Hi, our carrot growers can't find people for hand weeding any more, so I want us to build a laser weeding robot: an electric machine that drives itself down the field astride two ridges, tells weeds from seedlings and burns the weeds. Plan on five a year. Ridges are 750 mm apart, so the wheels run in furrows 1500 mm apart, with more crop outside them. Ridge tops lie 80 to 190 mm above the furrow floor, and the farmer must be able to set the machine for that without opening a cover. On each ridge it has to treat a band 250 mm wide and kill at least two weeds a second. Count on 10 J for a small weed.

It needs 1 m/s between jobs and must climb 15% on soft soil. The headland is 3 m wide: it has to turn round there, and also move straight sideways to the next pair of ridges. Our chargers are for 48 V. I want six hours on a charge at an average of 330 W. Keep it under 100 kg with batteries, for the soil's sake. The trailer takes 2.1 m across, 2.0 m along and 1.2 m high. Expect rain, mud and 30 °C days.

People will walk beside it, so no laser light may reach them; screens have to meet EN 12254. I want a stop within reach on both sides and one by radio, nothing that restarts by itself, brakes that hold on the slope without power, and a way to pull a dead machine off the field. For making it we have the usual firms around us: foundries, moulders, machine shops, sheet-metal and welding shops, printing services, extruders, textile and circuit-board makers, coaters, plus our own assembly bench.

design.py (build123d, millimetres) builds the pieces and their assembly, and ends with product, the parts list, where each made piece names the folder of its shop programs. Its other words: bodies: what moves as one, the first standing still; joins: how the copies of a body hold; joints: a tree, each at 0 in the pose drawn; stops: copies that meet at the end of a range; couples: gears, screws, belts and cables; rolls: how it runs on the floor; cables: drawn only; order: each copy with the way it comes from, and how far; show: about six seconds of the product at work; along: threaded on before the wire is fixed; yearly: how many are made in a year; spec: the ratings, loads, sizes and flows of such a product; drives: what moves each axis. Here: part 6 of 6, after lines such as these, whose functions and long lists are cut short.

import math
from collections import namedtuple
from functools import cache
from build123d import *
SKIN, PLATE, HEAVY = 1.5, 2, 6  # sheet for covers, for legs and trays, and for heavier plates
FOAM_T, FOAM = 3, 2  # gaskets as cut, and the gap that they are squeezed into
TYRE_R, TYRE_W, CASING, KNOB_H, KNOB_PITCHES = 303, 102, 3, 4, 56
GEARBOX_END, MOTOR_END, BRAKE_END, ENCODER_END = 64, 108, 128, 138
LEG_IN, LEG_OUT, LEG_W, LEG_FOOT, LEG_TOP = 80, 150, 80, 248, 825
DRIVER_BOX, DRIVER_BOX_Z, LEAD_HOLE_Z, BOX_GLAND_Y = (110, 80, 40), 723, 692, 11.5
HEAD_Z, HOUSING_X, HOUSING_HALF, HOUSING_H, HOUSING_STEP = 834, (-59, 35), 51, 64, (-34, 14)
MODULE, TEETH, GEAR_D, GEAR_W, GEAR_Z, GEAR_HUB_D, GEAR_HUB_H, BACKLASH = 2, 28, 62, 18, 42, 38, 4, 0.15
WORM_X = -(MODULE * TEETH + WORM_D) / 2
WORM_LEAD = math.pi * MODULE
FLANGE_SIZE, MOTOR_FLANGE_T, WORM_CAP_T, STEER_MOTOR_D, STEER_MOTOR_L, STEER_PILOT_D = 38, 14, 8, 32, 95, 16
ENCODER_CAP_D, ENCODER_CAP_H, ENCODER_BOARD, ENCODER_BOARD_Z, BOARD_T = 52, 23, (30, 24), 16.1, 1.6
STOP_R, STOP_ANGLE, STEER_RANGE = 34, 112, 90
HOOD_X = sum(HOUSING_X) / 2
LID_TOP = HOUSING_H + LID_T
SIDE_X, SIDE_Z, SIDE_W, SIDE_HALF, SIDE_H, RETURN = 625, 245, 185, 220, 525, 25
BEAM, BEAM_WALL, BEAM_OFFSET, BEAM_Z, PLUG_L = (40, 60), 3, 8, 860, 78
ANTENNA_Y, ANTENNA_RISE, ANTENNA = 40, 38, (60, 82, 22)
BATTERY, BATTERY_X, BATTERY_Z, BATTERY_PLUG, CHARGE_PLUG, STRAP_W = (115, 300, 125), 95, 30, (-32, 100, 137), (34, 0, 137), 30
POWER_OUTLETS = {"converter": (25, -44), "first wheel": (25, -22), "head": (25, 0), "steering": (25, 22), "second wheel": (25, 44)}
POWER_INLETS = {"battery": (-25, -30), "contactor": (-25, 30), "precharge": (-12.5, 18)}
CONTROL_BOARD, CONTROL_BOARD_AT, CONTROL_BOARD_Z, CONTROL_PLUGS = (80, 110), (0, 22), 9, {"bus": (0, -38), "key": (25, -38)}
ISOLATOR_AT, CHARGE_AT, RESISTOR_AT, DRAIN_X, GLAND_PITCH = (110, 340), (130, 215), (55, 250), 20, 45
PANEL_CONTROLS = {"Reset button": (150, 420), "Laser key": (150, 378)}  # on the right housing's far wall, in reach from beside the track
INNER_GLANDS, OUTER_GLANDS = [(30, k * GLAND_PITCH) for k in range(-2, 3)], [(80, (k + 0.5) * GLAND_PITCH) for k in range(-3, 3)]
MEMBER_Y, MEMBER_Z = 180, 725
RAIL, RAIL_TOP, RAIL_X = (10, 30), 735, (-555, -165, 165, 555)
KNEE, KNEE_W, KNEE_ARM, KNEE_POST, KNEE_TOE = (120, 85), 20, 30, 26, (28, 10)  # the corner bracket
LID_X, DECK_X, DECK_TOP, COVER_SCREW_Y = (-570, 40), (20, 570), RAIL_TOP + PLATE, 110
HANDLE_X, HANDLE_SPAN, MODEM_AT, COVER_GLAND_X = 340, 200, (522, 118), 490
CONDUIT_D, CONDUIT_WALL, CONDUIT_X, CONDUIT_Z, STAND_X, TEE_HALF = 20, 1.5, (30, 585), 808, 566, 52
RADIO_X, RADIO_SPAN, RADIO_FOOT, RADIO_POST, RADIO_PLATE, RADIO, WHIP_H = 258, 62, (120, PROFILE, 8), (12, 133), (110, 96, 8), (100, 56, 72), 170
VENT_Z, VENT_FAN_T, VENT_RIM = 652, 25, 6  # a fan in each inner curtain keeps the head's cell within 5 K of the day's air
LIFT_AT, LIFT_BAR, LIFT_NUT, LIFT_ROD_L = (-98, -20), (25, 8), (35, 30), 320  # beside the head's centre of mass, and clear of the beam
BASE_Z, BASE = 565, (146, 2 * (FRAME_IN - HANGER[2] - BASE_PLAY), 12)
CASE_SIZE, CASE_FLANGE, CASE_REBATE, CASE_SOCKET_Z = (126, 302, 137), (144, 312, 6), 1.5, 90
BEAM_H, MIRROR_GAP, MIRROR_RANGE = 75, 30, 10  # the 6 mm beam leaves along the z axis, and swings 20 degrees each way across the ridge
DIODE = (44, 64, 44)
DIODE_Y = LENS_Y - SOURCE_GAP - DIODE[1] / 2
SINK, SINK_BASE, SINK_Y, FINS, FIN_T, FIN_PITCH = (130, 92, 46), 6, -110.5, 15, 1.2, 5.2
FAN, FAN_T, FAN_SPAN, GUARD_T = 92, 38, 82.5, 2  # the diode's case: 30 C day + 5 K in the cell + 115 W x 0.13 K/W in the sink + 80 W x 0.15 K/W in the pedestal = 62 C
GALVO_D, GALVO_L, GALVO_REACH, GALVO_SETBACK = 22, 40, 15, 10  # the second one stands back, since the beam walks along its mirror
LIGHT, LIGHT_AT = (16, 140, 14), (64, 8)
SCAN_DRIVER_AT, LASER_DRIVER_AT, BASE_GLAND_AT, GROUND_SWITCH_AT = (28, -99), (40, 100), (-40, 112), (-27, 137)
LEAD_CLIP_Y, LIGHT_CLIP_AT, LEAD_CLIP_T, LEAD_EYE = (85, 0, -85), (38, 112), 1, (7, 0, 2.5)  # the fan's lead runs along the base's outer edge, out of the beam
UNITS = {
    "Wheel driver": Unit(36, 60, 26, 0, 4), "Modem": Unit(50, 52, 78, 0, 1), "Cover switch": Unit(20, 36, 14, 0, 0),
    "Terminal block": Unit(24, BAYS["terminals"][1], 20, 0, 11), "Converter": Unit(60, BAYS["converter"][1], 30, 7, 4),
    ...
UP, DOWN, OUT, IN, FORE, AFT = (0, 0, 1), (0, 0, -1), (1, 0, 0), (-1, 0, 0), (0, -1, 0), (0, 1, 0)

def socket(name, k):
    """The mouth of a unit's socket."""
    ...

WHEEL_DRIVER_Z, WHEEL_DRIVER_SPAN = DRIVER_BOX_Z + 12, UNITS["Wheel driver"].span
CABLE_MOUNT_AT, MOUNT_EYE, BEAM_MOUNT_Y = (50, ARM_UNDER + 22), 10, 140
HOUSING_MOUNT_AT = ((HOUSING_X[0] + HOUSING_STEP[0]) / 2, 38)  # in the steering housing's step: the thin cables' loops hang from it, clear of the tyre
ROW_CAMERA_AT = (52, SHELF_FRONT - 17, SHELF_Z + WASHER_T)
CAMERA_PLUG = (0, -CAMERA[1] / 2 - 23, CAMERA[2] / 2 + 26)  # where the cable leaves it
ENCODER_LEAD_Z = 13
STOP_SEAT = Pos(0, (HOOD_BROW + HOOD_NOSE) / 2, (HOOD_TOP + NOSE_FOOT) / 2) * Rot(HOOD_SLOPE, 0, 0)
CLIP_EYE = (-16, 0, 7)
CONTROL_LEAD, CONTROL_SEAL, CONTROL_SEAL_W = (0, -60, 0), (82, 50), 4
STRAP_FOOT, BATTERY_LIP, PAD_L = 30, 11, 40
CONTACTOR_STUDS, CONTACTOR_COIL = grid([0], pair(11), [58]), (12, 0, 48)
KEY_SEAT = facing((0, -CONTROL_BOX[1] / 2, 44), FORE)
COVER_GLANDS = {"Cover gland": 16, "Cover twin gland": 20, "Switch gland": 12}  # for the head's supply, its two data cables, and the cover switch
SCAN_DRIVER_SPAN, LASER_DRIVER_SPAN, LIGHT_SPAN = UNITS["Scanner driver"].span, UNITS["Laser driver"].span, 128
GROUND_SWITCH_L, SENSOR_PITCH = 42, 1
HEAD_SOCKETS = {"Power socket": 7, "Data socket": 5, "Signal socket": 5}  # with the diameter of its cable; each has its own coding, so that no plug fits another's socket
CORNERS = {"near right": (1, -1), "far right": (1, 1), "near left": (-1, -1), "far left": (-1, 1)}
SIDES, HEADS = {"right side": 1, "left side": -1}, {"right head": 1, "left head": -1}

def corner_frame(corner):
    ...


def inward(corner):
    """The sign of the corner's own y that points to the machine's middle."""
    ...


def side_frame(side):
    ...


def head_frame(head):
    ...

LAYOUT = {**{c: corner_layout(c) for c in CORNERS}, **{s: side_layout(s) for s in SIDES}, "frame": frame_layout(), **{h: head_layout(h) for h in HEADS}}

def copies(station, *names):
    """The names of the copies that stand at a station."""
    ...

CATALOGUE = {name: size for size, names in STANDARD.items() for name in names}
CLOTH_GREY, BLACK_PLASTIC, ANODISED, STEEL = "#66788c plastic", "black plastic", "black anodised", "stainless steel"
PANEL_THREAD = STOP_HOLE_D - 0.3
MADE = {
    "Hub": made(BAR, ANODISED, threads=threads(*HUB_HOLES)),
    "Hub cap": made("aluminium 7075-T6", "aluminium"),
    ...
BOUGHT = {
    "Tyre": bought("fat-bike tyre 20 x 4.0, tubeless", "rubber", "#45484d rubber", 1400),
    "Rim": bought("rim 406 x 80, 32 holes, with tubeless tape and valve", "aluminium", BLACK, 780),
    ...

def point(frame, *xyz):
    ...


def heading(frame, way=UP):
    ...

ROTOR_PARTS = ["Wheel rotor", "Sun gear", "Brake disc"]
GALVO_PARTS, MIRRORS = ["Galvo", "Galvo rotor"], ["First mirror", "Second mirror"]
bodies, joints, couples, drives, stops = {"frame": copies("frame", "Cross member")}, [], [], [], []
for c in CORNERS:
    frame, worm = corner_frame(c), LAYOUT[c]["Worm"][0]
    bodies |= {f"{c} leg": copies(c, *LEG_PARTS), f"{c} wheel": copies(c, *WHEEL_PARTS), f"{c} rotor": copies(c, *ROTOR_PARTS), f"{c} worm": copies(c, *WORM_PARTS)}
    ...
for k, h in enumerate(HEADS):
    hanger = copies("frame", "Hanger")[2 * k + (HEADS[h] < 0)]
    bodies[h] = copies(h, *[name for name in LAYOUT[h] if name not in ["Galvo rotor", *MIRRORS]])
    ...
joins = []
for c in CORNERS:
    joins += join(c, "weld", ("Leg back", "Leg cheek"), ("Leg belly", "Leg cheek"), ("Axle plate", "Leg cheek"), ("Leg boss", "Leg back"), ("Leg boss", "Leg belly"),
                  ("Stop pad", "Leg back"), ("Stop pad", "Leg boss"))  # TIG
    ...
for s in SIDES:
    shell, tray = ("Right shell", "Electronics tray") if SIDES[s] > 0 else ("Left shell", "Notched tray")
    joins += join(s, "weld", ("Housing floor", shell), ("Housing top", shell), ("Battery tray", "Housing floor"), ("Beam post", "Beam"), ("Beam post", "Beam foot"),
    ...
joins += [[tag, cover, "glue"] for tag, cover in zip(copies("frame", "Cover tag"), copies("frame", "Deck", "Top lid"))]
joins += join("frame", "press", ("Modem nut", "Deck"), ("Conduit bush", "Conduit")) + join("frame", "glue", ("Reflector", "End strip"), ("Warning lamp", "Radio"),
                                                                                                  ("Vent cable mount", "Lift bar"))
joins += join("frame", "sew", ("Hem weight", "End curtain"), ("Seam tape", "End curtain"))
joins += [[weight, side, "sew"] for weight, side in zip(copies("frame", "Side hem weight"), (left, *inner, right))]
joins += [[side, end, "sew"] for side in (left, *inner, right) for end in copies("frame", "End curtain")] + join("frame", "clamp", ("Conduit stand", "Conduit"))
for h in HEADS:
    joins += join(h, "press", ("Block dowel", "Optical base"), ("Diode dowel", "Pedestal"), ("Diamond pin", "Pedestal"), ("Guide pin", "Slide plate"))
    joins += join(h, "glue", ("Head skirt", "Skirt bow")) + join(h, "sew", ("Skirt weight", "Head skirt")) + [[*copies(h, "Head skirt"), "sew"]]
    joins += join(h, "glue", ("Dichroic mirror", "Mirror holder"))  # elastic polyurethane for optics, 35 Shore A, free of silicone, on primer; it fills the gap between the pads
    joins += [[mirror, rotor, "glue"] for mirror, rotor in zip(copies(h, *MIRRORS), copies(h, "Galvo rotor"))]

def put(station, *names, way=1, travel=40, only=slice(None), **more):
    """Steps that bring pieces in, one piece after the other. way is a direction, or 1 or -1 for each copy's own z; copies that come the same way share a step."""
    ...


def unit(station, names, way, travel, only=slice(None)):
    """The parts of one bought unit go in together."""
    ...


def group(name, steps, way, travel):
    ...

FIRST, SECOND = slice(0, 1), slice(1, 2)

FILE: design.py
def corner_order(c):
    frame = corner_frame(c)
    out, inside, middle, nose = (heading(frame, way) for way in (OUT, IN, (0, inward(c), 0), (0, -inward(c), 0)))
    rings = lambda name: [f"{name} bearing inner", f"{name} bearing outer"]
    head = [
        *put(c, "Steering housing"), *unit(c, rings("Lower"), DOWN, 35), *put(c, "Pivot seal", way=DOWN), *put(c, "Pivot", way=DOWN, travel=100),
        *put(c, "Lower spacer", travel=80),
        *put(c, "Worm wheel key", path=[[6 * v for v in out], [6 * out[0], 0, 60]]), *put(c, "Worm wheel", "Upper spacer", travel=60),
        *group(f"{c} lid", put(c, "Housing lid") + unit(c, rings("Upper"), UP, 20), UP, 40),
        *put(c, "Housing lid screw", "Upper lock nut", "Magnet holder", "Encoder magnet", "Housing stop screw"),
        *put(c, "Worm", way=middle, travel=110, lead=WORM_LEAD, at=point(LAYOUT[c]["Worm"][0], 0, 0, 0)), *unit(c, rings("Worm"), nose, 20, FIRST),
        *unit(c, rings("Worm"), middle, 25, SECOND),
        *put(c, "Worm cap", "Worm cap screw", "Worm plug"),
        *group(f"{c} steering drive", put(c, "Motor flange") + unit(c, ["Steering motor", "Steering motor shaft"], middle, 25) + put(c, "Steering motor screw"), middle,
               30), *put(c, "Motor flange screw", travel=130),
        *group(f"{c} encoder", put(c, "Encoder cap", "Encoder board", "Encoder board screw", "Encoder bush"), UP, 30), *put(c, "Encoder cap screw"),
        *group(f"{c} plug", put(c, "Beam plug") + put(c, "Plug dowel", way=-1), middle, 40), *put(c, "Beam plug screw", "Tow eye", "Cable clip", "Cable clip screw", travel=110)]
    leg = [
        *put(c, "Leg back"), *put(c, "Leg nut", travel=10), *group(f"{c} stop pad", put(c, "Stop pad", "Leg stop nut"), DOWN, 40),
        *put(c, "Leg cheek", way=heading(frame, FORE), only=FIRST),
        *group(f"{c} axle plate", put(c, "Axle plate", "Spindle nut"), heading(frame, AFT), 100), *put(c, "Leg belly", way=heading(frame, AFT), travel=100),
        *put(c, "Leg boss", travel=100),
        *put(c, "Leg cheek", way=heading(frame, AFT), only=SECOND), *put(c, "Leg stop screw", "Cable mount"), *put(c, "Leg grommet", way=out),
        *put(c, "Wheel driver", "Wheel driver screw", "Driver gasket"),
        *group(f"{c} driver box", put(c, "Driver box", "Driver gland seal", "Driver box gland") + put(c, "Driver box gland nut",
                path=[[0, 0, 20], [50 * inside[0], 0, 20]]), out, 50), *put(c, "Driver box seal", "Driver box screw", travel=60),
        *group(f"{c} hub drive", put(c, "Spindle") + unit(c, ["Gearbox case", "Gearbox output", "Wheel stator", "Brake", "Wheel encoder", *ROTOR_PARTS], out,
                160) + put(c, "Gearbox screw"), inside, 80),
        *put(c, "Spindle screw", travel=150), *put(c, "Hatch plug")]
    wheel = [
        *put(c, "Hub"), *unit(c, rings("Wheel"), inside, 35, FIRST), *put(c, "Hub spacer", way=out, travel=80), *unit(c, rings("Wheel"), out, 35, SECOND),
        *put(c, "Wheel seal", way=out), *put(c, "Rim", travel=100),
        {"put": copies(c, "Spoke"), "in_place": "threaded"}, *put(c, "Tyre", travel=120)]  # the spokes are laced and tensioned; the tyre is levered over the rim and seated by its air
    return [
        *group(f"{c} head", head, nose, 100), *put(c, "Beam screw"), *put(c, "Beam pin", travel=45), *put(c, "Beam cable mount", "Housing cable mount", travel=10),
        *put(c, "Leg key", way=out, travel=20),
        *group(f"{c} leg", leg, DOWN, 110), *put(c, "Boss washer"),
        *(group("row camera", put(c, "Camera shelf", "Row camera", "Row camera screw"), DOWN, 30) if "Row camera" in LAYOUT[c] else []),
        *put(c, "Lower lock nut", path=[[0, 0, -20], [160 * inside[0], 0, -20]]),
        *group(f"{c} wheel", wheel, inside, 130), *put(c, "Circlip", travel=50), *put(c, "Drive key", path=[[0, 0, -5], [60 * inside[0], 0, -5]]),
        *put(c, "Hub cap", way=inside, travel=50),
        *put(c, "Hub cap screw", "Axle seal", "Axle washer", "Axle screw"),
        *(group(f"{c} hood", put(c, "Stop hood", "Stop button", "Stop button nut", travel=50), UP, 100) if "Stop hood" in LAYOUT[c] else put(c, "Hood", travel=100)),
        *put(c, "Hood screw", travel=20)]


def side_order(s):
    out = heading(side_frame(s), OUT)
    bulkhead = lambda k, y: [{"group": f"{s} bulkhead {k + 1}",
                              "steps": put(s, "Bulkhead", only=slice(k, k + 1)) + put(s, "Bulkhead O-ring", only=slice(5 * k, 5 * k + 5), travel=20)},
                             {"put": [f"@{s} bulkhead {k + 1}"], "path": [[3 * out[0], 0, -30], [3 * out[0], y, -30], [200 * out[0], y, -30]]}]
    member = lambda only, y: put(s, "Member screw seal", "Member screw", only=only, path=[[47 * out[0], 0, 0], [47 * out[0], y, 0], [220 * out[0], y, 0]])
    housing = [
        *put(s, "Right shell", "Left shell"), *put(s, "Shell nut", "Control box nut", travel=10), *put(s, "Resistor stud", way=-1),
        *group(f"{s} floor", put(s, "Housing floor") + put(s, "End nut", only=FIRST) + group(f"{s} battery tray", put(s, "Battery tray", "Strap nut"), UP, 40), DOWN, 50),
        *group(f"{s} top", put(s, "Housing top") + put(s, "End nut", only=SECOND), UP, 40),
        *bulkhead(0, 80 * SIDES[s]), *bulkhead(1, -80 * SIDES[s]),
        *put(s, "Housing gland seal", "Housing gland", "Housing gland nut", "Twin gland seal", "Twin gland", "Twin gland nut", "Drain", "Drain nut", "Isolator",
             "Isolator nut", "Charge socket", "Charge socket nut", "Reset button", "Reset button nut", "Laser key", "Laser key nut", "Brake resistor", "Resistor nut", travel=45),
        *put(s, "Rubber mount", travel=200), *put(s, "Mount screw", "Computer sink"), *put(s, "Computer sink screw", "Computer", "Computer screw", travel=200)]
    beam = [*put(s, "Beam"), *put(s, "Beam post", "Beam foot", way=DOWN), *put(s, "Cover bracket", "Antenna bracket"), *put(s, "Cover nut", "Antenna nut", travel=10)]
    tray = put(s, "Electronics tray", "Notched tray", "Tray nut") + put(s, "Standoff", way=-1) + put(s, "Power board", "Power board screw", "Contactor", "Terminal block", "Converter",
            "Steering driver", "Safety relay", "Laser relay", "Network switch", "Satellite receiver", "Unit screw", travel=80)
    control = put(s, "Control box") + put(s, "Control seal", way=-1) + put(s, "Board insert", "Lid insert", "Key switch", "Key switch nut", "Sound vent", "Sound vent nut", "Control board",
            "Control board screw", travel=70)
    return [
        *group(f"{s} housing", housing, out, 40), *member(FIRST, 60 * SIDES[s]), *member(SECOND, -60 * SIDES[s]), *put(s, "Bracket bolt", travel=48),
        *group(f"{s} beam", beam, UP, 40), *put(s, "Foot bolt", travel=30), *put(s, "Antenna", "Antenna screw"),
        *group(f"{s} tray", tray, out, 200), *put(s, "Tray screw", travel=200),
        *(put(s, "Control grommet", way=FORE) + group("control box", control, FORE, 40) + put(s, "Control box screw", "Control gasket", "Control lid",
                "Control lid screw", travel=80) if control else [])]


def side_closing(s):
    out = heading(side_frame(s), OUT)
    return [*put(s, "Battery", path=[[0, 0, BATTERY_LIP + 1], [170 * out[0], 0, BATTERY_LIP + 1]]),
            {"group": f"{s} strap", "steps": put(s, "Battery strap") + put(s, "Battery pad", way=DOWN, travel=150)},
            {"put": [f"@{s} strap"], "path": [[0, 0, 14], [120 * out[0], 0, 14]]}, *put(s, "Strap screw"),
            *group(f"{s} lid", put(s, "Side lid") + put(s, "Side gasket", "Side lid spacer", way=heading(side_frame(s), IN)), out, 40), *put(s, "Side lid seal", "Side lid screw"), *put(s, "Beam cover", travel=100),
            *put(s, "Cover screw")]


def head_order(h):
    galvo = lambda k, only, mirror: group(f"{h} galvo {k + 1}", unit(h, GALVO_PARTS, UP, 10, only) + put(h, mirror, way=-1), heading(LAYOUT[h]["Galvo"][k]), 100)

    def slide(k):
        """Spacers, bushes and plate come from outside the hanger."""
        out, one, two = heading(head_frame(h), (FORE, AFT)[k]), slice(k, k + 1), slice(2 * k, 2 * k + 2)
        plate = put(h, "Slide plate", only=one) + put(h, "Guide pin", only=one) + put(h, "Guide bush", only=slice(2 * k + 1, 2 * k + 2), travel=10)
        return [*put(h, "Slide spacer", only=two, travel=10), *put(h, "Guide bush", way=out, only=slice(2 * k, 2 * k + 1), travel=10),
                *group(f"{h} slide {k + 1}", plate, out, 20), *put(h, "Slide screw", only=two, travel=25)]

    def skirt(k):
        out, one = heading(head_frame(h), (FORE, AFT)[k]), slice(k, k + 1)
        half = put(h, "Skirt bow", only=one) + put(h, "Head skirt", way=DOWN, only=one) + put(h, "Skirt weight", way=out, only=one)
        return group(f"{h} skirt {k + 1}", half, out, 200) + put(h, "Bow screw", only=slice(2 * k, 2 * k + 2), travel=10)

    return group(h, [
        *put(h, "Optical base", "Block dowel"), *put(h, "Window gasket", only=FIRST), *put(h, "Window"), *put(h, "Window gasket", only=SECOND),
        *put(h, "Window frame", "Window screw", "Base gland seal", "Base gland", "Pedestal", "Pedestal screw", "Diode dowel", "Diamond pin"),
        *put(h, "Ground switch seal", "Ground switch", "Ground switch nut", "Lead clip", "Lead clip screw", travel=50),
        *put(h, "Heat sink", "Heat sink screw", "Fan", "Fan guard", "Fan screw", travel=90), *put(h, "Lift nut", "Lift nut screw", travel=50), *put(h, "Beam dump", "Beam dump screw", travel=100),
        *group(f"{h} dichroic", put(h, "Mirror holder", "Dichroic mirror"), UP, 100), *put(h, "Mirror holder screw"),
        *group(f"{h} laser", put(h, "Laser diode", "Lens tube", "Lens tube screw", "Lens", "Lens ring", travel=100), UP, 50), *put(h, "Diode screw", travel=70),
        *group(f"{h} scanner", put(h, "Scanner block") + galvo(0, FIRST, MIRRORS[0]) + galvo(1, SECOND, MIRRORS[1]) + put(h, "Galvo set screw")
               + put(h, "Beam stop", way=heading(head_frame(h), OUT)) + put(h, "Beam stop screw"), UP, 100),
        *put(h, "Block screw"),
        *put(h, "Camera block", way=heading(head_frame(h), AFT), travel=100),
        *group(f"{h} camera", put(h, "Weed camera", "Camera filter"), heading(head_frame(h), AFT), 100), *put(h, "Weed camera screw", travel=60),
        *put(h, "Scanner driver", "Laser driver", "Head driver screw", "Light bar", "Light bar screw", "Case gasket", travel=140),
        *group(f"{h} case", put(h, "Head case", *HEAD_SOCKETS) + put(h, "Head socket nut", path=[[-15 * HEADS[h], 0, 0], [-15 * HEADS[h], 0, -110]]), UP, 150),
        *put(h, "Case screw", travel=150)], DOWN, 320) + slide(0) + slide(1) + skirt(0) + skirt(1)


def lift_order(h):
    own, screws = (FIRST, slice(2)) if HEADS[h] > 0 else (SECOND, slice(2, 4))
    return group(f"{h} lift bar", [*put(F, "Lift bar", "Vent cable mount", only=own), *unit(F, ["Lift counter", "Lift knob"], UP, 20, own), *put(F, "Counter screw", only=screws),
                                   *put(F, "Lift screw", way=DOWN, only=own), *put(F, "Lift washer", "Lift lock nut", travel=LIFT_ROD_L, only=own)], DOWN, 80)


F, GLAND_PARTS = "frame", [part for name in COVER_GLANDS for part in (name, f"{name} nut")]
order = [
    *put(F, "Cross member", way=UP),
    *put(F, "Strip slot nut", "Hanger slot nut", "Lift bar slot nut", "Conduit slot nut", "Radio slot nut", way=OUT, travel=2 * SIDE_X),
    *put(F, "Bracket slot nut", way=OUT, travel=KNEE[0], only=slice(4)), *put(F, "Bracket slot nut", way=IN, travel=KNEE[0], only=slice(4, 8)),
    *put(F, "Rail", "Rail screw", "Cover switch", "Cover switch screw"), *put(F, "Hanger", way=DOWN, travel=60), *put(F, "Hanger screw"),
    *(step for h in HEADS for step in lift_order(h)), *put(F, "Lift bar screw"),
    *put(F, "Corner bracket", way=DOWN), *put(F, "Bracket screw", "Bracket toe screw", travel=45),
    *put(F, "Conduit tee", "Conduit stand", "Conduit foot screw", travel=80), *put(F, "Conduit", travel=600), *put(F, "Stand screw", "Stand nut"),
    *put(F, "Conduit bush", travel=15),
    *(step for s in SIDES for step in side_order(s)),
    *(step for c in CORNERS for step in corner_order(c)),
    *(step for h in HEADS for step in head_order(h)),
    *group("skirt", put(F, "Side curtain", "Inner curtain") + put(F, "Side hem weight", way=DOWN) + put(F, "End curtain", way=FORE, travel=85, only=FIRST)
           + put(F, "End curtain", way=AFT, travel=85, only=SECOND) + put(F, "Hem weight", way=DOWN) + put(F, "Seam tape", way=DOWN, travel=500), DOWN, 540),
    *put(F, "Side strip", "Vent plate", way=UP, travel=150), *put(F, "Side strip screw", travel=20), *put(F, "Vent fan", way=UP, travel=150),
    *put(F, "Vent guard", "Vent screw", travel=45), *put(F, "Vent nut", travel=15), *put(F, "End strip", "Splice plate", "End strip screw", "Reflector"),
    *group("deck", put(F, "Deck", "Deck grommet", "Modem nut", "Handle", "Handle screw", "Modem", "Modem screw", travel=90) + put(F, *GLAND_PARTS, "Cover tag", only=FIRST), UP, 100),
    *put(F, "Deck screw", "Lid bar"), *group("top lid", put(F, "Top lid", "Lid grommet") + put(F, *GLAND_PARTS, "Cover tag", only=SECOND), UP, 100),
    *put(F, "Top lid screw"),
    *put(F, "Radio foot", "Radio washer", "Radio post"), *group("radio", put(F, "Radio plate", "Radio", "Radio screw", "Warning lamp", "Whip antenna"), UP, 40), *put(F, "Radio plate screw"),
    *(step for s in SIDES for step in side_closing(s))]


# ---- Cables
# Each ends in a keyed plug, and a gland that takes two or three has an insert with a hole for each, and a pin in a spare hole; these are not drawn


def stretch(body, frame, *points, radius=None):
    return body, [(frame * Pos(p)).position for p in points], radius


def cable(d, finish, *stretches):
    """Each stretch is a polyline on one body, with its corners rounded. From one stretch to the next the cable hangs free."""
    through = []
    for body, points, radius in stretches:
        ways = [(b - a).normalized() for a, b in zip(points, points[1:])]
        lengths = [(b - a).length for a, b in zip(points, points[1:])]
        wanted = [0, *((radius or 5 * d) * math.tan(math.radians(a.get_angle(b)) / 2) for a, b in zip(ways, ways[1:])), 0]
        room = [min(1, length / max(a + b, 0.001)) for length, a, b in zip(lengths, wanted, wanted[1:])]
        cuts = [0, *(cut * min(a, b) for cut, a, b in zip(wanted[1:], room, room[1:])), 0]
        for a, b, way, start, end in zip(points, points[1:], ways, cuts, cuts[1:]):
            for p in (a + way * start, b - way * end):
                if not through or math.dist(through[-1][1], p) > 1:
                    through.append([body, [round(v, 2) for v in p], [round(v, 4) for v in way]])
    return {"d": d, "finish": finish, "through": through}


PALE, DARK, RED, ORANGE = "#dfe3ec rubber", "black rubber", "#b02820 rubber", "#d87820 rubber"
WORLD, ARCH, CEILING = Pos(), SIDE_H + 65, SIDE_H - 60  # in a side unit: where cables bend over the glands, and under them
TWIN = 3.2  # from a twin gland's axis to each of its holes
TERMINALS = ["stop button", "cover switch", "main unit", "link", "contactor", "steering", "head", "laser relay", "control board", "precharge",
             "converter"]  # the terminal block's plugs


def within(frame, other, *points):
    """Points of another frame in this one's coordinates."""
    return [tuple((frame.inverse() * other * Pos(p)).position) for p in points]


def tray_socket(side, name, k):
    return within(side_frame(side), LAYOUT[side][name][0], socket(name, k))[0]


def terminal(side, name):
    return tray_socket(side, "Terminal block", TERMINALS.index(name))


def board_plug(side, place, aside=0):
    return within(side_frame(side), LAYOUT[side]["Power board"][0], (place[0], place[1] + aside, BOARD_T + 12))[0]


def riser(mouth, gland, lane, aside=0):
    """From a socket on the tray, forward to its lane and up through a gland in the housing's top."""
    (_, y, z), (gx, gy) = mouth, gland
    return [mouth, (lane, y, z), (lane, y, min(z + 60, CEILING - 25)), (gx, gy + aside, CEILING + 20)]


def bridge(a, b, lane):
    """From one socket on the tray to another."""
    return [a, (lane, *a[1:]), (lane, *b[1:]), b]

def corner_cables(c):
    side, leg, way = "right side" if CORNERS[c][0] > 0 else "left side", corner_frame(c), inward(c)
    head, second = leg * Pos(0, 0, HEAD_Z), way < 0
    glands = OUTER_GLANDS[3:] if second else OUTER_GLANDS[2::-1]  # from the middle outward
    ahead = lambda *points: [(x, -way * forward, z) for x, forward, z in points]  # forward: toward the hood's nose
    driver = lambda k: tray_socket(side, "Steering driver", 8 - k if second else k)

    def feed(mouth, gland, lane, aside, height, *points):
        """From the tray through a gland, up to a height in the channel beside the beam, and on to the steering head."""
        rise = within(head, side_frame(side), *riser(mouth, gland, lane, aside))
        return stretch("frame", head, *rise, (*rise[-1][:2], height), *ahead(*points))

    def to_driver(sign, drop):
        """From the tie on the cheek, down the leg and up into the driver box."""
        (x, z), cheek, gland_x = CABLE_MOUNT_AT, LEG_W / 2 + PLATE + MOUNT_EYE, LEG_OUT + FOAM + DRIVER_BOX[2] / 2
        z += 2.6 if sign > 0 else -3.4
        mouth = socket("Wheel driver", 2)
        return ahead((x - 25, cheek, z), (x + 42 + 4 * sign, cheek, z), (x + 32 + 4 * sign, cheek, drop + 55), (135, cheek, drop), (gland_x + 38 - 8 * sign, 46, drop),
                     (gland_x, sign * BOX_GLAND_Y, drop + 28), (gland_x, sign * BOX_GLAND_Y, LEAD_HOLE_Z - 8), (LEG_OUT + mouth[2], sign * mouth[1], LEAD_HOLE_Z + 10),
                     (LEG_OUT + mouth[2], sign * mouth[1], WHEEL_DRIVER_Z + mouth[0]))

    def motor_lead(sign):
        x, y, z = socket("Wheel driver", 3)
        down = (BRAKE_END + ENCODER_END) / 2
        return stretch(f"{c} leg", leg, (LEG_OUT + z, sign * y, WHEEL_DRIVER_Z + x), (LEG_OUT + z, sign * y, LEAD_HOLE_Z), (down - 12, sign * y, LEAD_HOLE_Z),
                       (down - 12, sign * y, 480), (down, sign * 4, 400), (down, sign * 4, TYRE_R + 26))

    def tied(aside):
        """Through the tie on the beam's side and the one under the steering housing, to the top of the loop."""
        x, z = side_eye[0] + aside, side_eye[2]
        return [(x, -BEAM_MOUNT_Y - 30, z), (x, 25 - BEAM_MOUNT_Y, z), (channel + aside, -70, notch_z), (channel + aside, 62, notch_z)]

    clip_x, clip_forward = BEAM_OFFSET + CLIP_EYE[0], HOUSING_HALF + CLIP_EYE[2]
    channel, notch_z, shelf = HOUSING_MOUNT_AT[0], HOUSING_STEP[1] - MOUNT_EYE, "Row camera" in LAYOUT[c]
    side_eye, top_eye = (within(head, mount, (0, 0, MOUNT_EYE))[0] for mount in LAYOUT[c]["Beam cable mount"])
    power_loop = [(-25, 120, 790), (-50, 95, 755), (-40, 56, 765)] if shelf else [(28, 100, 720), (42, 78, 640), (-25, 66, 645), (-15, 56, 765)]
    bus_loop = [(-92, 75, 790), (-88, 62, 750), (-40, 49, 755)] if shelf else [(-95, 92, 740), (-80, 85, 675), (-45, 76, 700), (-34, 46, 752)]
    cables = [
        cable(7, PALE, feed(board_plug(side, POWER_OUTLETS["second wheel" if second else "first wheel"]), glands[0], 72, 0, 86, (channel, clip_forward, 86),
                            (clip_x, clip_forward, 68), (clip_x, clip_forward, 4), (clip_x, 88, 4)),
              stretch(f"{c} leg", leg, *ahead(*power_loop), *to_driver(1, 596), radius=40)),
        cable(5, PALE, feed(driver(0), glands[1], 104, TWIN * way, 18, (channel + 16, -440, 18), *tied(TWIN)),
              stretch(f"{c} leg", leg, *ahead(*bus_loop), *to_driver(-1, 582), radius=40)),
        cable(6, DARK, motor_lead(1)), cable(4, DARK, motor_lead(-1)),
        cable(5.5, PALE, feed(driver(1), glands[2], 150, -TWIN * way, GEAR_Z, (WORM_X, -250, GEAR_Z),
                              (WORM_X, -HOUSING_HALF - MOTOR_FLANGE_T - STEER_MOTOR_L - 6, GEAR_Z))),
        cable(4, PALE, feed(driver(2), glands[2], 121, TWIN * way, 72, (-33, -400, 72), (-33, -215, 72), (top_eye[0], -BEAM_MOUNT_Y - 20, top_eye[2]),
                            (top_eye[0], 20 - BEAM_MOUNT_Y, top_eye[2]), (0, -80, LID_TOP + ENCODER_LEAD_Z), (0, -ENCODER_BOARD[1] / 2, LID_TOP + ENCODER_LEAD_Z))),
    ]
    if "Stop button" in LAYOUT[c]:
        x, y, z = (Pos(HOOD_X, 0) * STOP_SEAT * Pos(-PANEL_THREAD / 2, 0, -26)).position
        cables.append(cable(4, PALE, feed(terminal(side, "stop button"), glands[1], 166, -TWIN * way, -1, (-53, -500, 4), (-53, -440, 30), (-53, -300, 72),
                                          (-53, 56, 72), (-50, -y, z), (x, -y, z))))
    if shelf:
        x, y, z = Vector(ROW_CAMERA_AT) + Vector(CAMERA_PLUG)
        cables.append(cable(4, PALE, feed(tray_socket(side, "Computer", 5), glands[1], 96, -TWIN * way, -1, (-53, -500, 4), (-53, -440, notch_z), *tied(-TWIN)),
                            stretch(f"{c} leg", leg, (x - 30, y + 70, 820), (x, y, 800), (x, y, z))))
    return cables


def side_cables(s):
    frame, end, right = side_frame(s), SIDES[s], SIDES[s] > 0
    at, plug_of = (lambda name, k: tray_socket(s, name, k)), (lambda name: terminal(s, name))
    main, aux = ("Safety relay", "Network switch") if right else ("Computer", "Satellite receiver")
    *studs, coil = within(frame, LAYOUT[s]["Contactor"][0], *CONTACTOR_STUDS, CONTACTOR_COIL)
    plug, charge = within(frame, LAYOUT[s]["Battery"][0], BATTERY_PLUG, CHARGE_PLUG)
    inlet, chopper, resistor = board_plug(s, POWER_INLETS["battery"]), at("Steering driver", 5), at("Brake resistor", 0)
    x, z, y = *ISOLATOR_AT, end * (SIDE_HALF - 36)
    runs = [
        (8, ORANGE, [plug, (*plug[:2], 205), (165, plug[1], 205), (165, 0.65 * y, 270), (x, 0.65 * y, z - 5), (x, y, z - 5)]
         if right else [plug, (*plug[:2], 205), (165, 30, 205), (165, 0.65 * y, 250), (x, 0.65 * y, z - 5), (x, y, z - 5)]),
        (8, ORANGE, [(x, y, z + 5), (x, 0.72 * y, z + 5), (160, 0.72 * y, inlet[2]), (160, *inlet[1:]), inlet]
         if right else [(x, y, z + 5), (x, 0.72 * y, z + 5), (x, *inlet[1:]), inlet]),
        (6, ORANGE, [charge, (*charge[:2], CHARGE_AT[1]), *within(frame, LAYOUT[s]["Charge socket"][0], (0, 0, -20))]),
        *((5, RED, bridge(board_plug(s, POWER_INLETS["contactor"], aside), stud, lane)) for aside, stud, lane in zip((3.6, -3.6), studs, (146, 152))),
        (5, RED, bridge(board_plug(s, POWER_OUTLETS["converter"]), at("Converter", 2), 75)),
        (5, RED, bridge(board_plug(s, POWER_OUTLETS["steering"]), at("Steering driver", 3), 126)),
        (4, RED, bridge(board_plug(s, POWER_INLETS["precharge"]), plug_of("precharge"), 176)),
        (4, RED, [chopper, (88, *chopper[1:]), (88, chopper[1], 295), (88, end * 155, 295), (resistor[0], end * 155, resistor[2]), resistor]),
        (4, DARK, bridge(at("Converter", 0), at(main, 0), 100)), (4, DARK, bridge(at("Converter", 1), at(aux, 0), 66)),
        (4, DARK, bridge(at("Converter", 3), plug_of("converter"), 170)),
        (4, DARK, bridge(plug_of("contactor"), coil, 84)), (6, DARK, bridge(plug_of("main unit"), at(main, 1), 110)),
        (5, DARK, bridge(plug_of("steering"), at("Steering driver", 4), 62)),
    ]
    if right:
        reset, laser_key = (within(frame, LAYOUT[s][name][0], (0, 0, -36))[0] for name in PANEL_CONTROLS)
        to_wall = lambda mouth, lane, turn, back: [mouth, (lane, *mouth[1:]), (lane, turn, mouth[2]), (lane, turn, back[2]), (back[0], back[1] - 12, back[2]), back]
        runs += [(4, DARK, bridge(at("Safety relay", 3), at("Laser relay", 1), 92)), (4, DARK, bridge(at("Laser relay", 0), plug_of("laser relay"), 136)),
                 (3, DARK, to_wall(at("Safety relay", 4), 142, 150, reset)), (4, DARK, to_wall(at("Laser relay", 2), 150, 158, laser_key))]
    else:
        runs.append((4, DARK, bridge(at("Satellite receiver", 1), at("Computer", 4), 120)))
    cables = [cable(d, finish, stretch("frame", frame, *points)) for d, finish, points in runs]
    if right:
        box, (bx, by) = LAYOUT[s]["Control box"][0], CONTROL_BOARD_AT
        (px, py), (kx, ky), top, bus = *((bx + u, by + v) for u, v in CONTROL_PLUGS.values()), CONTROL_BOARD_Z + BOARD_T + 10, plug_of("control board")
        key = (KEY_SEAT * Pos(0, 0, -36)).position
        cables += [cable(6, DARK, stretch("frame", frame, *within(frame, box, (px, py, top), (px, py, 46), (*CONTROL_LEAD[:2], 46), (*CONTROL_LEAD[:2], -80)),
                                          (172, -120, 400), (172, *bus[1:]), bus)),
                   cable(4, DARK, stretch("frame", box, (8, key.Y, key.Z), (8, key.Y + 12, key.Z), (kx, ky, key.Z), (kx, ky, top)))]
    return cables


def head_cables(h):
    s = h.replace("head", "side")
    frame, base, data = side_frame(s), head_frame(h), tray_socket(s, *(("Network switch", 2) if HEADS[h] > 0 else ("Computer", 3)))
    laser, scanner = (lambda k, name=name: within(base, LAYOUT[h][name][0], socket(name, k))[0] for name in ("Laser driver", "Scanner driver"))
    over = lambda mouth, z: [(*mouth[:2], z), mouth]
    cover_x, under, socket_z, gx, gy = COVER_GLAND_X - SIDE_X, RAIL_TOP - SIDE_Z - 25, CASE_SOCKET_Z, *BASE_GLAND_AT
    arch = lambda mouth, gland, lane, aside: [*riser(mouth, gland, lane, aside), (gland[0], gland[1] + aside, ARCH)]
    through = lambda y, z=under: [(cover_x, y, ARCH), (cover_x, y, z)]
    (_, power_y), (_, data_y), (_, switch_y) = INNER_GLANDS[:3]
    camera = within(base, LAYOUT[h]["Weed camera"][0], CAMERA_PLUG)[0]
    switch = within(frame, LAYOUT["frame"]["Cover switch"][HEADS[h] < 0], (-UNITS["Cover switch"].width / 2, 0, 7))[0]
    below = lambda dx, dy, lane: [laser(3), (*laser(3)[:2], 66 + lane), (gx + dx, gy + dy, 66 + lane), (gx + dx, gy + dy, -52)]
    *edge, under_base = (within(base, clip, LEAD_EYE)[0] for clip in LAYOUT[h]["Lead clip"])
    (fan_x, _, edge_z), fan_z, light_z, light_end = edge[0], -BASE[2] - SINK[2] - FAN_T / 2, -BASE[2] - 10.5, LIGHT_AT[1] + LIGHT_SPAN / 2 - 6
    sx, sy, sz = within(base, LAYOUT[h]["Ground switch"][0], (0, 0, -GROUND_SWITCH_L))[0]
    on_frame = lambda name, second, spot: within(base, LAYOUT["frame"][name][second], spot)[0]
    tie, vent = on_frame("Vent cable mount", HEADS[h] < 0, (0, 0, MOUNT_EYE)), on_frame("Vent fan", HEADS[h] > 0, (-FAN / 2, 0, VENT_FAN_T / 2))
    tap = (*on_frame("Cover switch", HEADS[h] < 0, (0, 0, UNITS["Cover switch"].height))[:2], tie[2])
    inside = [
        (4, [(-MIRROR_GAP, DIODE_Y - 12, BEAM_H + DIODE[2] / 2 + 6), (-MIRROR_GAP, DIODE_Y - 12, 120), (laser(1)[0], -60, 120), *over(laser(1), 120)]),
        (4, [*over(scanner(2), 56)[::-1], (52, -70, 56), (52, 50, 56), *over(laser(0), 56)]),
        (3, [(GALVO_D / 2 - MIRROR_GAP, 0, BEAM_H + 46), (scanner(1)[0], 0, BEAM_H + 46), (scanner(1)[0], -40, 108), *over(scanner(1), 108)]),
        (3, [(0, GALVO_SETBACK + GALVO_REACH + GALVO_L, BEAM_H), (0, 96, BEAM_H), (0, 96, 122), (14, 50, 122), (14, -30, 122), *over(scanner(0), 112)]),
        (3, [(sx, sy, sz), (sx, sy, 62), (-12, sy + 7, 66), (14, sy + 7, 66), (laser(5)[0], sy - 4, 58), *over(laser(5), 54)]),
        (3, [*below(-2.2, 1.3, 0), (-LIGHT_AT[0], gy - 12, -52), (-LIGHT_AT[0], gy - 20, light_z), (-LIGHT_AT[0], light_end, light_z)]),
        (3, [*below(2.2, 1.3, 4), (-5, under_base[1], -52), (18, *under_base[1:]), (LIGHT_AT[0], *under_base[1:]), (LIGHT_AT[0], gy - 20, light_z), (LIGHT_AT[0], light_end, light_z)]),
        (3, [*below(0, -2.5, -4)[:-1], (gx, gy - 2.5, -58), (fan_x, gy - 2.5, -40), (fan_x, gy - 2.5, edge_z), (fan_x, SINK_Y, edge_z), (fan_x, SINK_Y, fan_z), (FAN / 2, SINK_Y, fan_z)]),
    ]
    return [
        cable(7, PALE, stretch("frame", frame, *arch(board_plug(s, POWER_OUTLETS["head"]), INNER_GLANDS[0], 72, 0), *through(power_y)),
              stretch(h, base, (165, -70, 0), (165, 0, 0), (165, 0, socket_z), (laser(4)[0], 0, socket_z), (laser(4)[0], 50, socket_z - 12), (44, 88, socket_z - 14),
                      *over(laser(4), socket_z - 14), radius=24)),
        cable(5, PALE, stretch("frame", frame, *arch(data, INNER_GLANDS[1], 146, -TWIN), *through(data_y - TWIN)),
              stretch(h, base, (132, -20, 20), (132, GLAND_PITCH, 20), (132, GLAND_PITCH, socket_z), (37, GLAND_PITCH, socket_z), (37, camera[1] - 35, socket_z + 16),
                      *over(camera, socket_z + 16), radius=17)),
        cable(5, PALE, stretch("frame", frame, *arch(terminal(s, "head"), INNER_GLANDS[1], 130, TWIN), *through(data_y + TWIN)),
              stretch(h, base, (146, 10, 10), (146, 2 * GLAND_PITCH, 10), (146, 2 * GLAND_PITCH, socket_z), (45, 2 * GLAND_PITCH, socket_z), *over(laser(2), socket_z), radius=17)),
        cable(4, PALE, stretch("frame", frame, *arch(terminal(s, "cover switch"), INNER_GLANDS[2], 92, -TWIN), *through(switch_y, under - 25), (*switch[:2], under - 25), switch)),
        cable(3, DARK, stretch("frame", base, tap, (tap[0] - 18, *tap[1:]), (tap[0] - 60, *tie[1:]), (tie[0] - 35, *tie[1:]), (*vent[:2], tie[2]), vent)),
        *(cable(d, DARK, stretch(h, base, *points)) for d, points in inside),
    ]


def cross_cables():
    right, left = SIDES
    mouth = CONDUIT_X[1] + 45

    def down(s, start, gland, lane, aside=0, height=ARCH):
        """From a socket up through an inner gland, in the machine's coordinates."""
        gx, gy = INNER_GLANDS[gland]
        return within(WORLD, side_frame(s), *riser(start, INNER_GLANDS[gland], lane, aside), (gx, gy + aside, height))

    along = lambda dy, dz, *xs: [(x, MEMBER_Y + dy, CONDUIT_Z + dz) for x in xs]
    antenna = lambda s, reach: within(WORLD, LAYOUT[s]["Antenna"][0], (-ANTENNA[0] / 2 - reach, 0, 8), (-ANTENNA[0] / 2, 0, 8))
    radio, lamp, whip, modem = (LAYOUT["frame"][name][0] for name in ("Radio", "Warning lamp", "Whip antenna", "Modem"))
    (mx, my, mz), (wx, wy, wz) = within(WORLD, modem, socket("Modem", 0))[0], whip.position
    (rx, ry, rz), (sx, sy, sz) = within(WORLD, radio, (-18, RADIO[1] / 2, 18), (10, RADIO[1] / 2, 18))
    runs = [
        (8, PALE, [*down(left, terminal(left, "link"), 4, 94, height=ARCH + 50), (-mouth + 10, MEMBER_Y - 40, CONDUIT_Z + 85),
                   *along(3.8, -0.5, -mouth - 15, mouth + 15), (mouth - 10, MEMBER_Y - 25, CONDUIT_Z + 70),
                   *down(right, terminal(right, "link"), 4, 176, height=ARCH + 35)[::-1]]),
        (5, PALE, [*down(left, tray_socket(left, "Computer", 2), 3, 118, -TWIN, ARCH + 15), (-mouth - 20, MEMBER_Y - 70, CONDUIT_Z + 35),
                   *along(-2.5, -4.9, -mouth - 5, mouth + 30), (mouth + 50, MEMBER_Y - 70, CONDUIT_Z + 55),
                   *down(right, tray_socket(right, "Network switch", 1), 3, 176, TWIN, ARCH + 30)[::-1]]),
        (4, PALE, [*down(left, tray_socket(left, "Satellite receiver", 2), 3, 176, TWIN, ARCH + 35), (-mouth + 35, MEMBER_Y - 60, CONDUIT_Z + 55),
                   *along(-1.5, 5.7, -mouth + 20, mouth - 22), (mouth - 22, MEMBER_Y - 70, CONDUIT_Z + 40), *antenna(right, 35)]),
        (4, PALE, [*down(left, tray_socket(left, "Satellite receiver", 3), 2, 162, TWIN), *antenna(left, 30)]),
        (4, PALE, [*down(right, tray_socket(right, "Network switch", 3), 2, 156, TWIN), (mx + 25, my, CONDUIT_Z + 25), (mx + 25, my, mz), (mx, my, mz)]),
        (4, DARK, [*down(right, tray_socket(right, "Safety relay", 2), 3, 72, -TWIN, ARCH), (mouth + 5, MEMBER_Y - 130, CONDUIT_Z + 25), (mouth + 5, MEMBER_Y - 60, CONDUIT_Z + 10), *along(-4.5, 0.5, mouth + 5, -1),
                   (-1, MEMBER_Y - 17.5, CONDUIT_Z), (-1, MEMBER_Y - 50, CONDUIT_Z), (70, 50, DECK_TOP + 6), (rx, ry + 30, DECK_TOP + 6), (rx, ry + 30, rz), (rx, ry, rz)]),
        (3, DARK, [(wx, wy, wz - RADIO_PLATE[2]), (wx, wy, wz - 24), (sx, wy + 10, wz - 24), (sx, sy + 18, wz - 24), (sx, sy + 18, sz), (sx, sy, sz)]),
        (3, DARK, [*within(WORLD, radio, (-4, RADIO[1] / 2, 18), (-4, RADIO[1] / 2 + 14, 18)), *within(WORLD, lamp, (-4, RADIO[1] / 2 + 14, 6), (-4, RADIO[1] / 2 - 3, 6))]),
    ]
    return [cable(d, finish, stretch("frame", WORLD, *points)) for d, finish, points in runs]


# Rails, on each side; each pack is charged in place through its charge socket, at 54.6 V and 8 A:
#   48 V battery rail, 22 A peak: battery with BMS and 30 A fuse, isolator, power board (orange 2 x 4 mm2). It feeds the converter (5 A fuse) and the contactor.
#   48 V drive rail, behind the contactor: two wheel drivers (10 A fuses, 6 A peak, 2 x 1.5 mm2), steering driver (7.5 A fuse, 3.5 A peak), laser head (7.5 A fuse, 4 A).
#     What the wheels give back, up to 100 W, the steering driver's chopper turns into the brake resistor from 56 V on.
#   24 V, 4 A, from the converter: computer and satellite receiver on the left; safety relay, laser relay and network switch on the right, and by the terminal blocks
#     the control board, the radio, the warning lamp, both contactor coils, and each cover switch with the vent fan that is looped on from it.
#   48 V over Ethernet, 15 W a port: row camera and left weed camera from the computer; right weed camera and modem from the network switch.
# Ethernet: the computer reaches the network switch by the 5 mm cable in the conduit, and the satellite receiver by a patch lead. Antennas: satellite receiver, by coax.
# CAN: computer, left terminal block, 8 mm link cable, right terminal block. Each terminal block feeds its steering driver and its laser head, and the right one the control board.
#   Wheel driver: CAN and safe torque off, by the 5 mm loop from the steering driver. Its motor and brake by the 6 mm lead in the leg, its encoder by the 4 mm lead.
#   Steering motor with its Hall sensors: steering driver, 5.5 mm cable. Encoder board: steering driver (5 V and SPI), 4 mm cable.
#   Laser head: 48 V by the 7 mm cable (L-coded socket); CAN and interlock by its own 5 mm cable (A-coded), both to the laser driver, which passes 48 V and CAN on to
#     the scanner driver. The weed camera's Ethernet has the X-coded socket.
#   Laser diode, fan, light bars, ground switch: laser driver, which stops firing if the fan stalls or the diode reaches 65 C. Galvanometers: scanner driver.
# Stop loop, two channels: stop buttons, cover switches and the control board's two relays (key switch, heartbeat) by the terminal blocks and the link cable, and the
#   radio stop, to the safety relay. Its instant contacts feed every driver's safe torque off, the power boards' precharge and the laser relay's inputs;
#   its delayed ones close the contactors 1 s later. All open at once on a stop, and the springs set the brakes. It closes again only when the reset button
#   is pressed and let go; the button lies in series with the contactors' mirror contacts.
# Laser enable, two channels: the safety relay's contacts and the laser key's, in series, to the laser relay. That closes only when the key is turned on to its sprung start,
#   and so anew after each stop; with the key out the robot drives with its lasers dead. Its contacts feed both laser drivers' first interlock input, by the terminal blocks,
#   and the warning lamp, through the radio's plug. Each head's ground switch feeds its driver's second input, which opens unless the soil lies within 25 of the focus,
#   at the skirt's hem: so in a yard, on a headland or on a ramp the head can't fire at any height.
cables = [*(cable for c in CORNERS for cable in corner_cables(c)), *(cable for s in SIDES for cable in side_cables(s)),
          *(cable for h in HEADS for cable in head_cables(h)), *cross_cables()]


def aim(first, second):
    return {f"{h} {mirror} mirror": angle * HEADS[h] for h in HEADS for mirror, angle in (("first", first), ("second", second))}


def steer(angle, spin=False):
    return {f"{c} steering": angle * (math.prod(CORNERS[c]) if spin else 1) for c in CORNERS}


product = {
    "name": "Laser weeding robot",
    "yearly": 5,
    "pieces": {**{name: {"folder": name.lower().replace(" ", "_"), **piece} for name, piece in MADE.items()}, **BOUGHT,
               **{name: {"bought": size, **({"finish": STEEL} if size.startswith(("ISO4762", "ISO7380")) else {})} for name, size in CATALOGUE.items()}},
    "bodies": bodies,
    "joins": joins,
    "joints": joints,
    "stops": stops,
    "couples": couples,
    "drives": drives,
    "rolls": {"along": FORE, "wheels": [[f"{c} wheel", *copies(c, "Tyre")] for c in CORNERS]},
    "cables": cables,
    "order": order,
    "show": [
        {"move": {"roll": 250, **aim(6, -9)}, "seconds": 1},
        {"light": True, "seconds": 0.3},
        {"move": {"roll": 400, **aim(-6, 9)}, "seconds": 0.8},
        {"move": {"roll": 550, **aim(5, -4)}, "seconds": 0.8},
        {"light": False, "seconds": 0.2},
        {"move": {**steer(STEER_RANGE, spin=True), **aim(0, 0)}, "seconds": 3},
        {"move": steer(0), "seconds": 3},
    ],
    "spec": {"grams": 97000,
             "volts": 48, "watts": 330, "run_hours": 6},
}
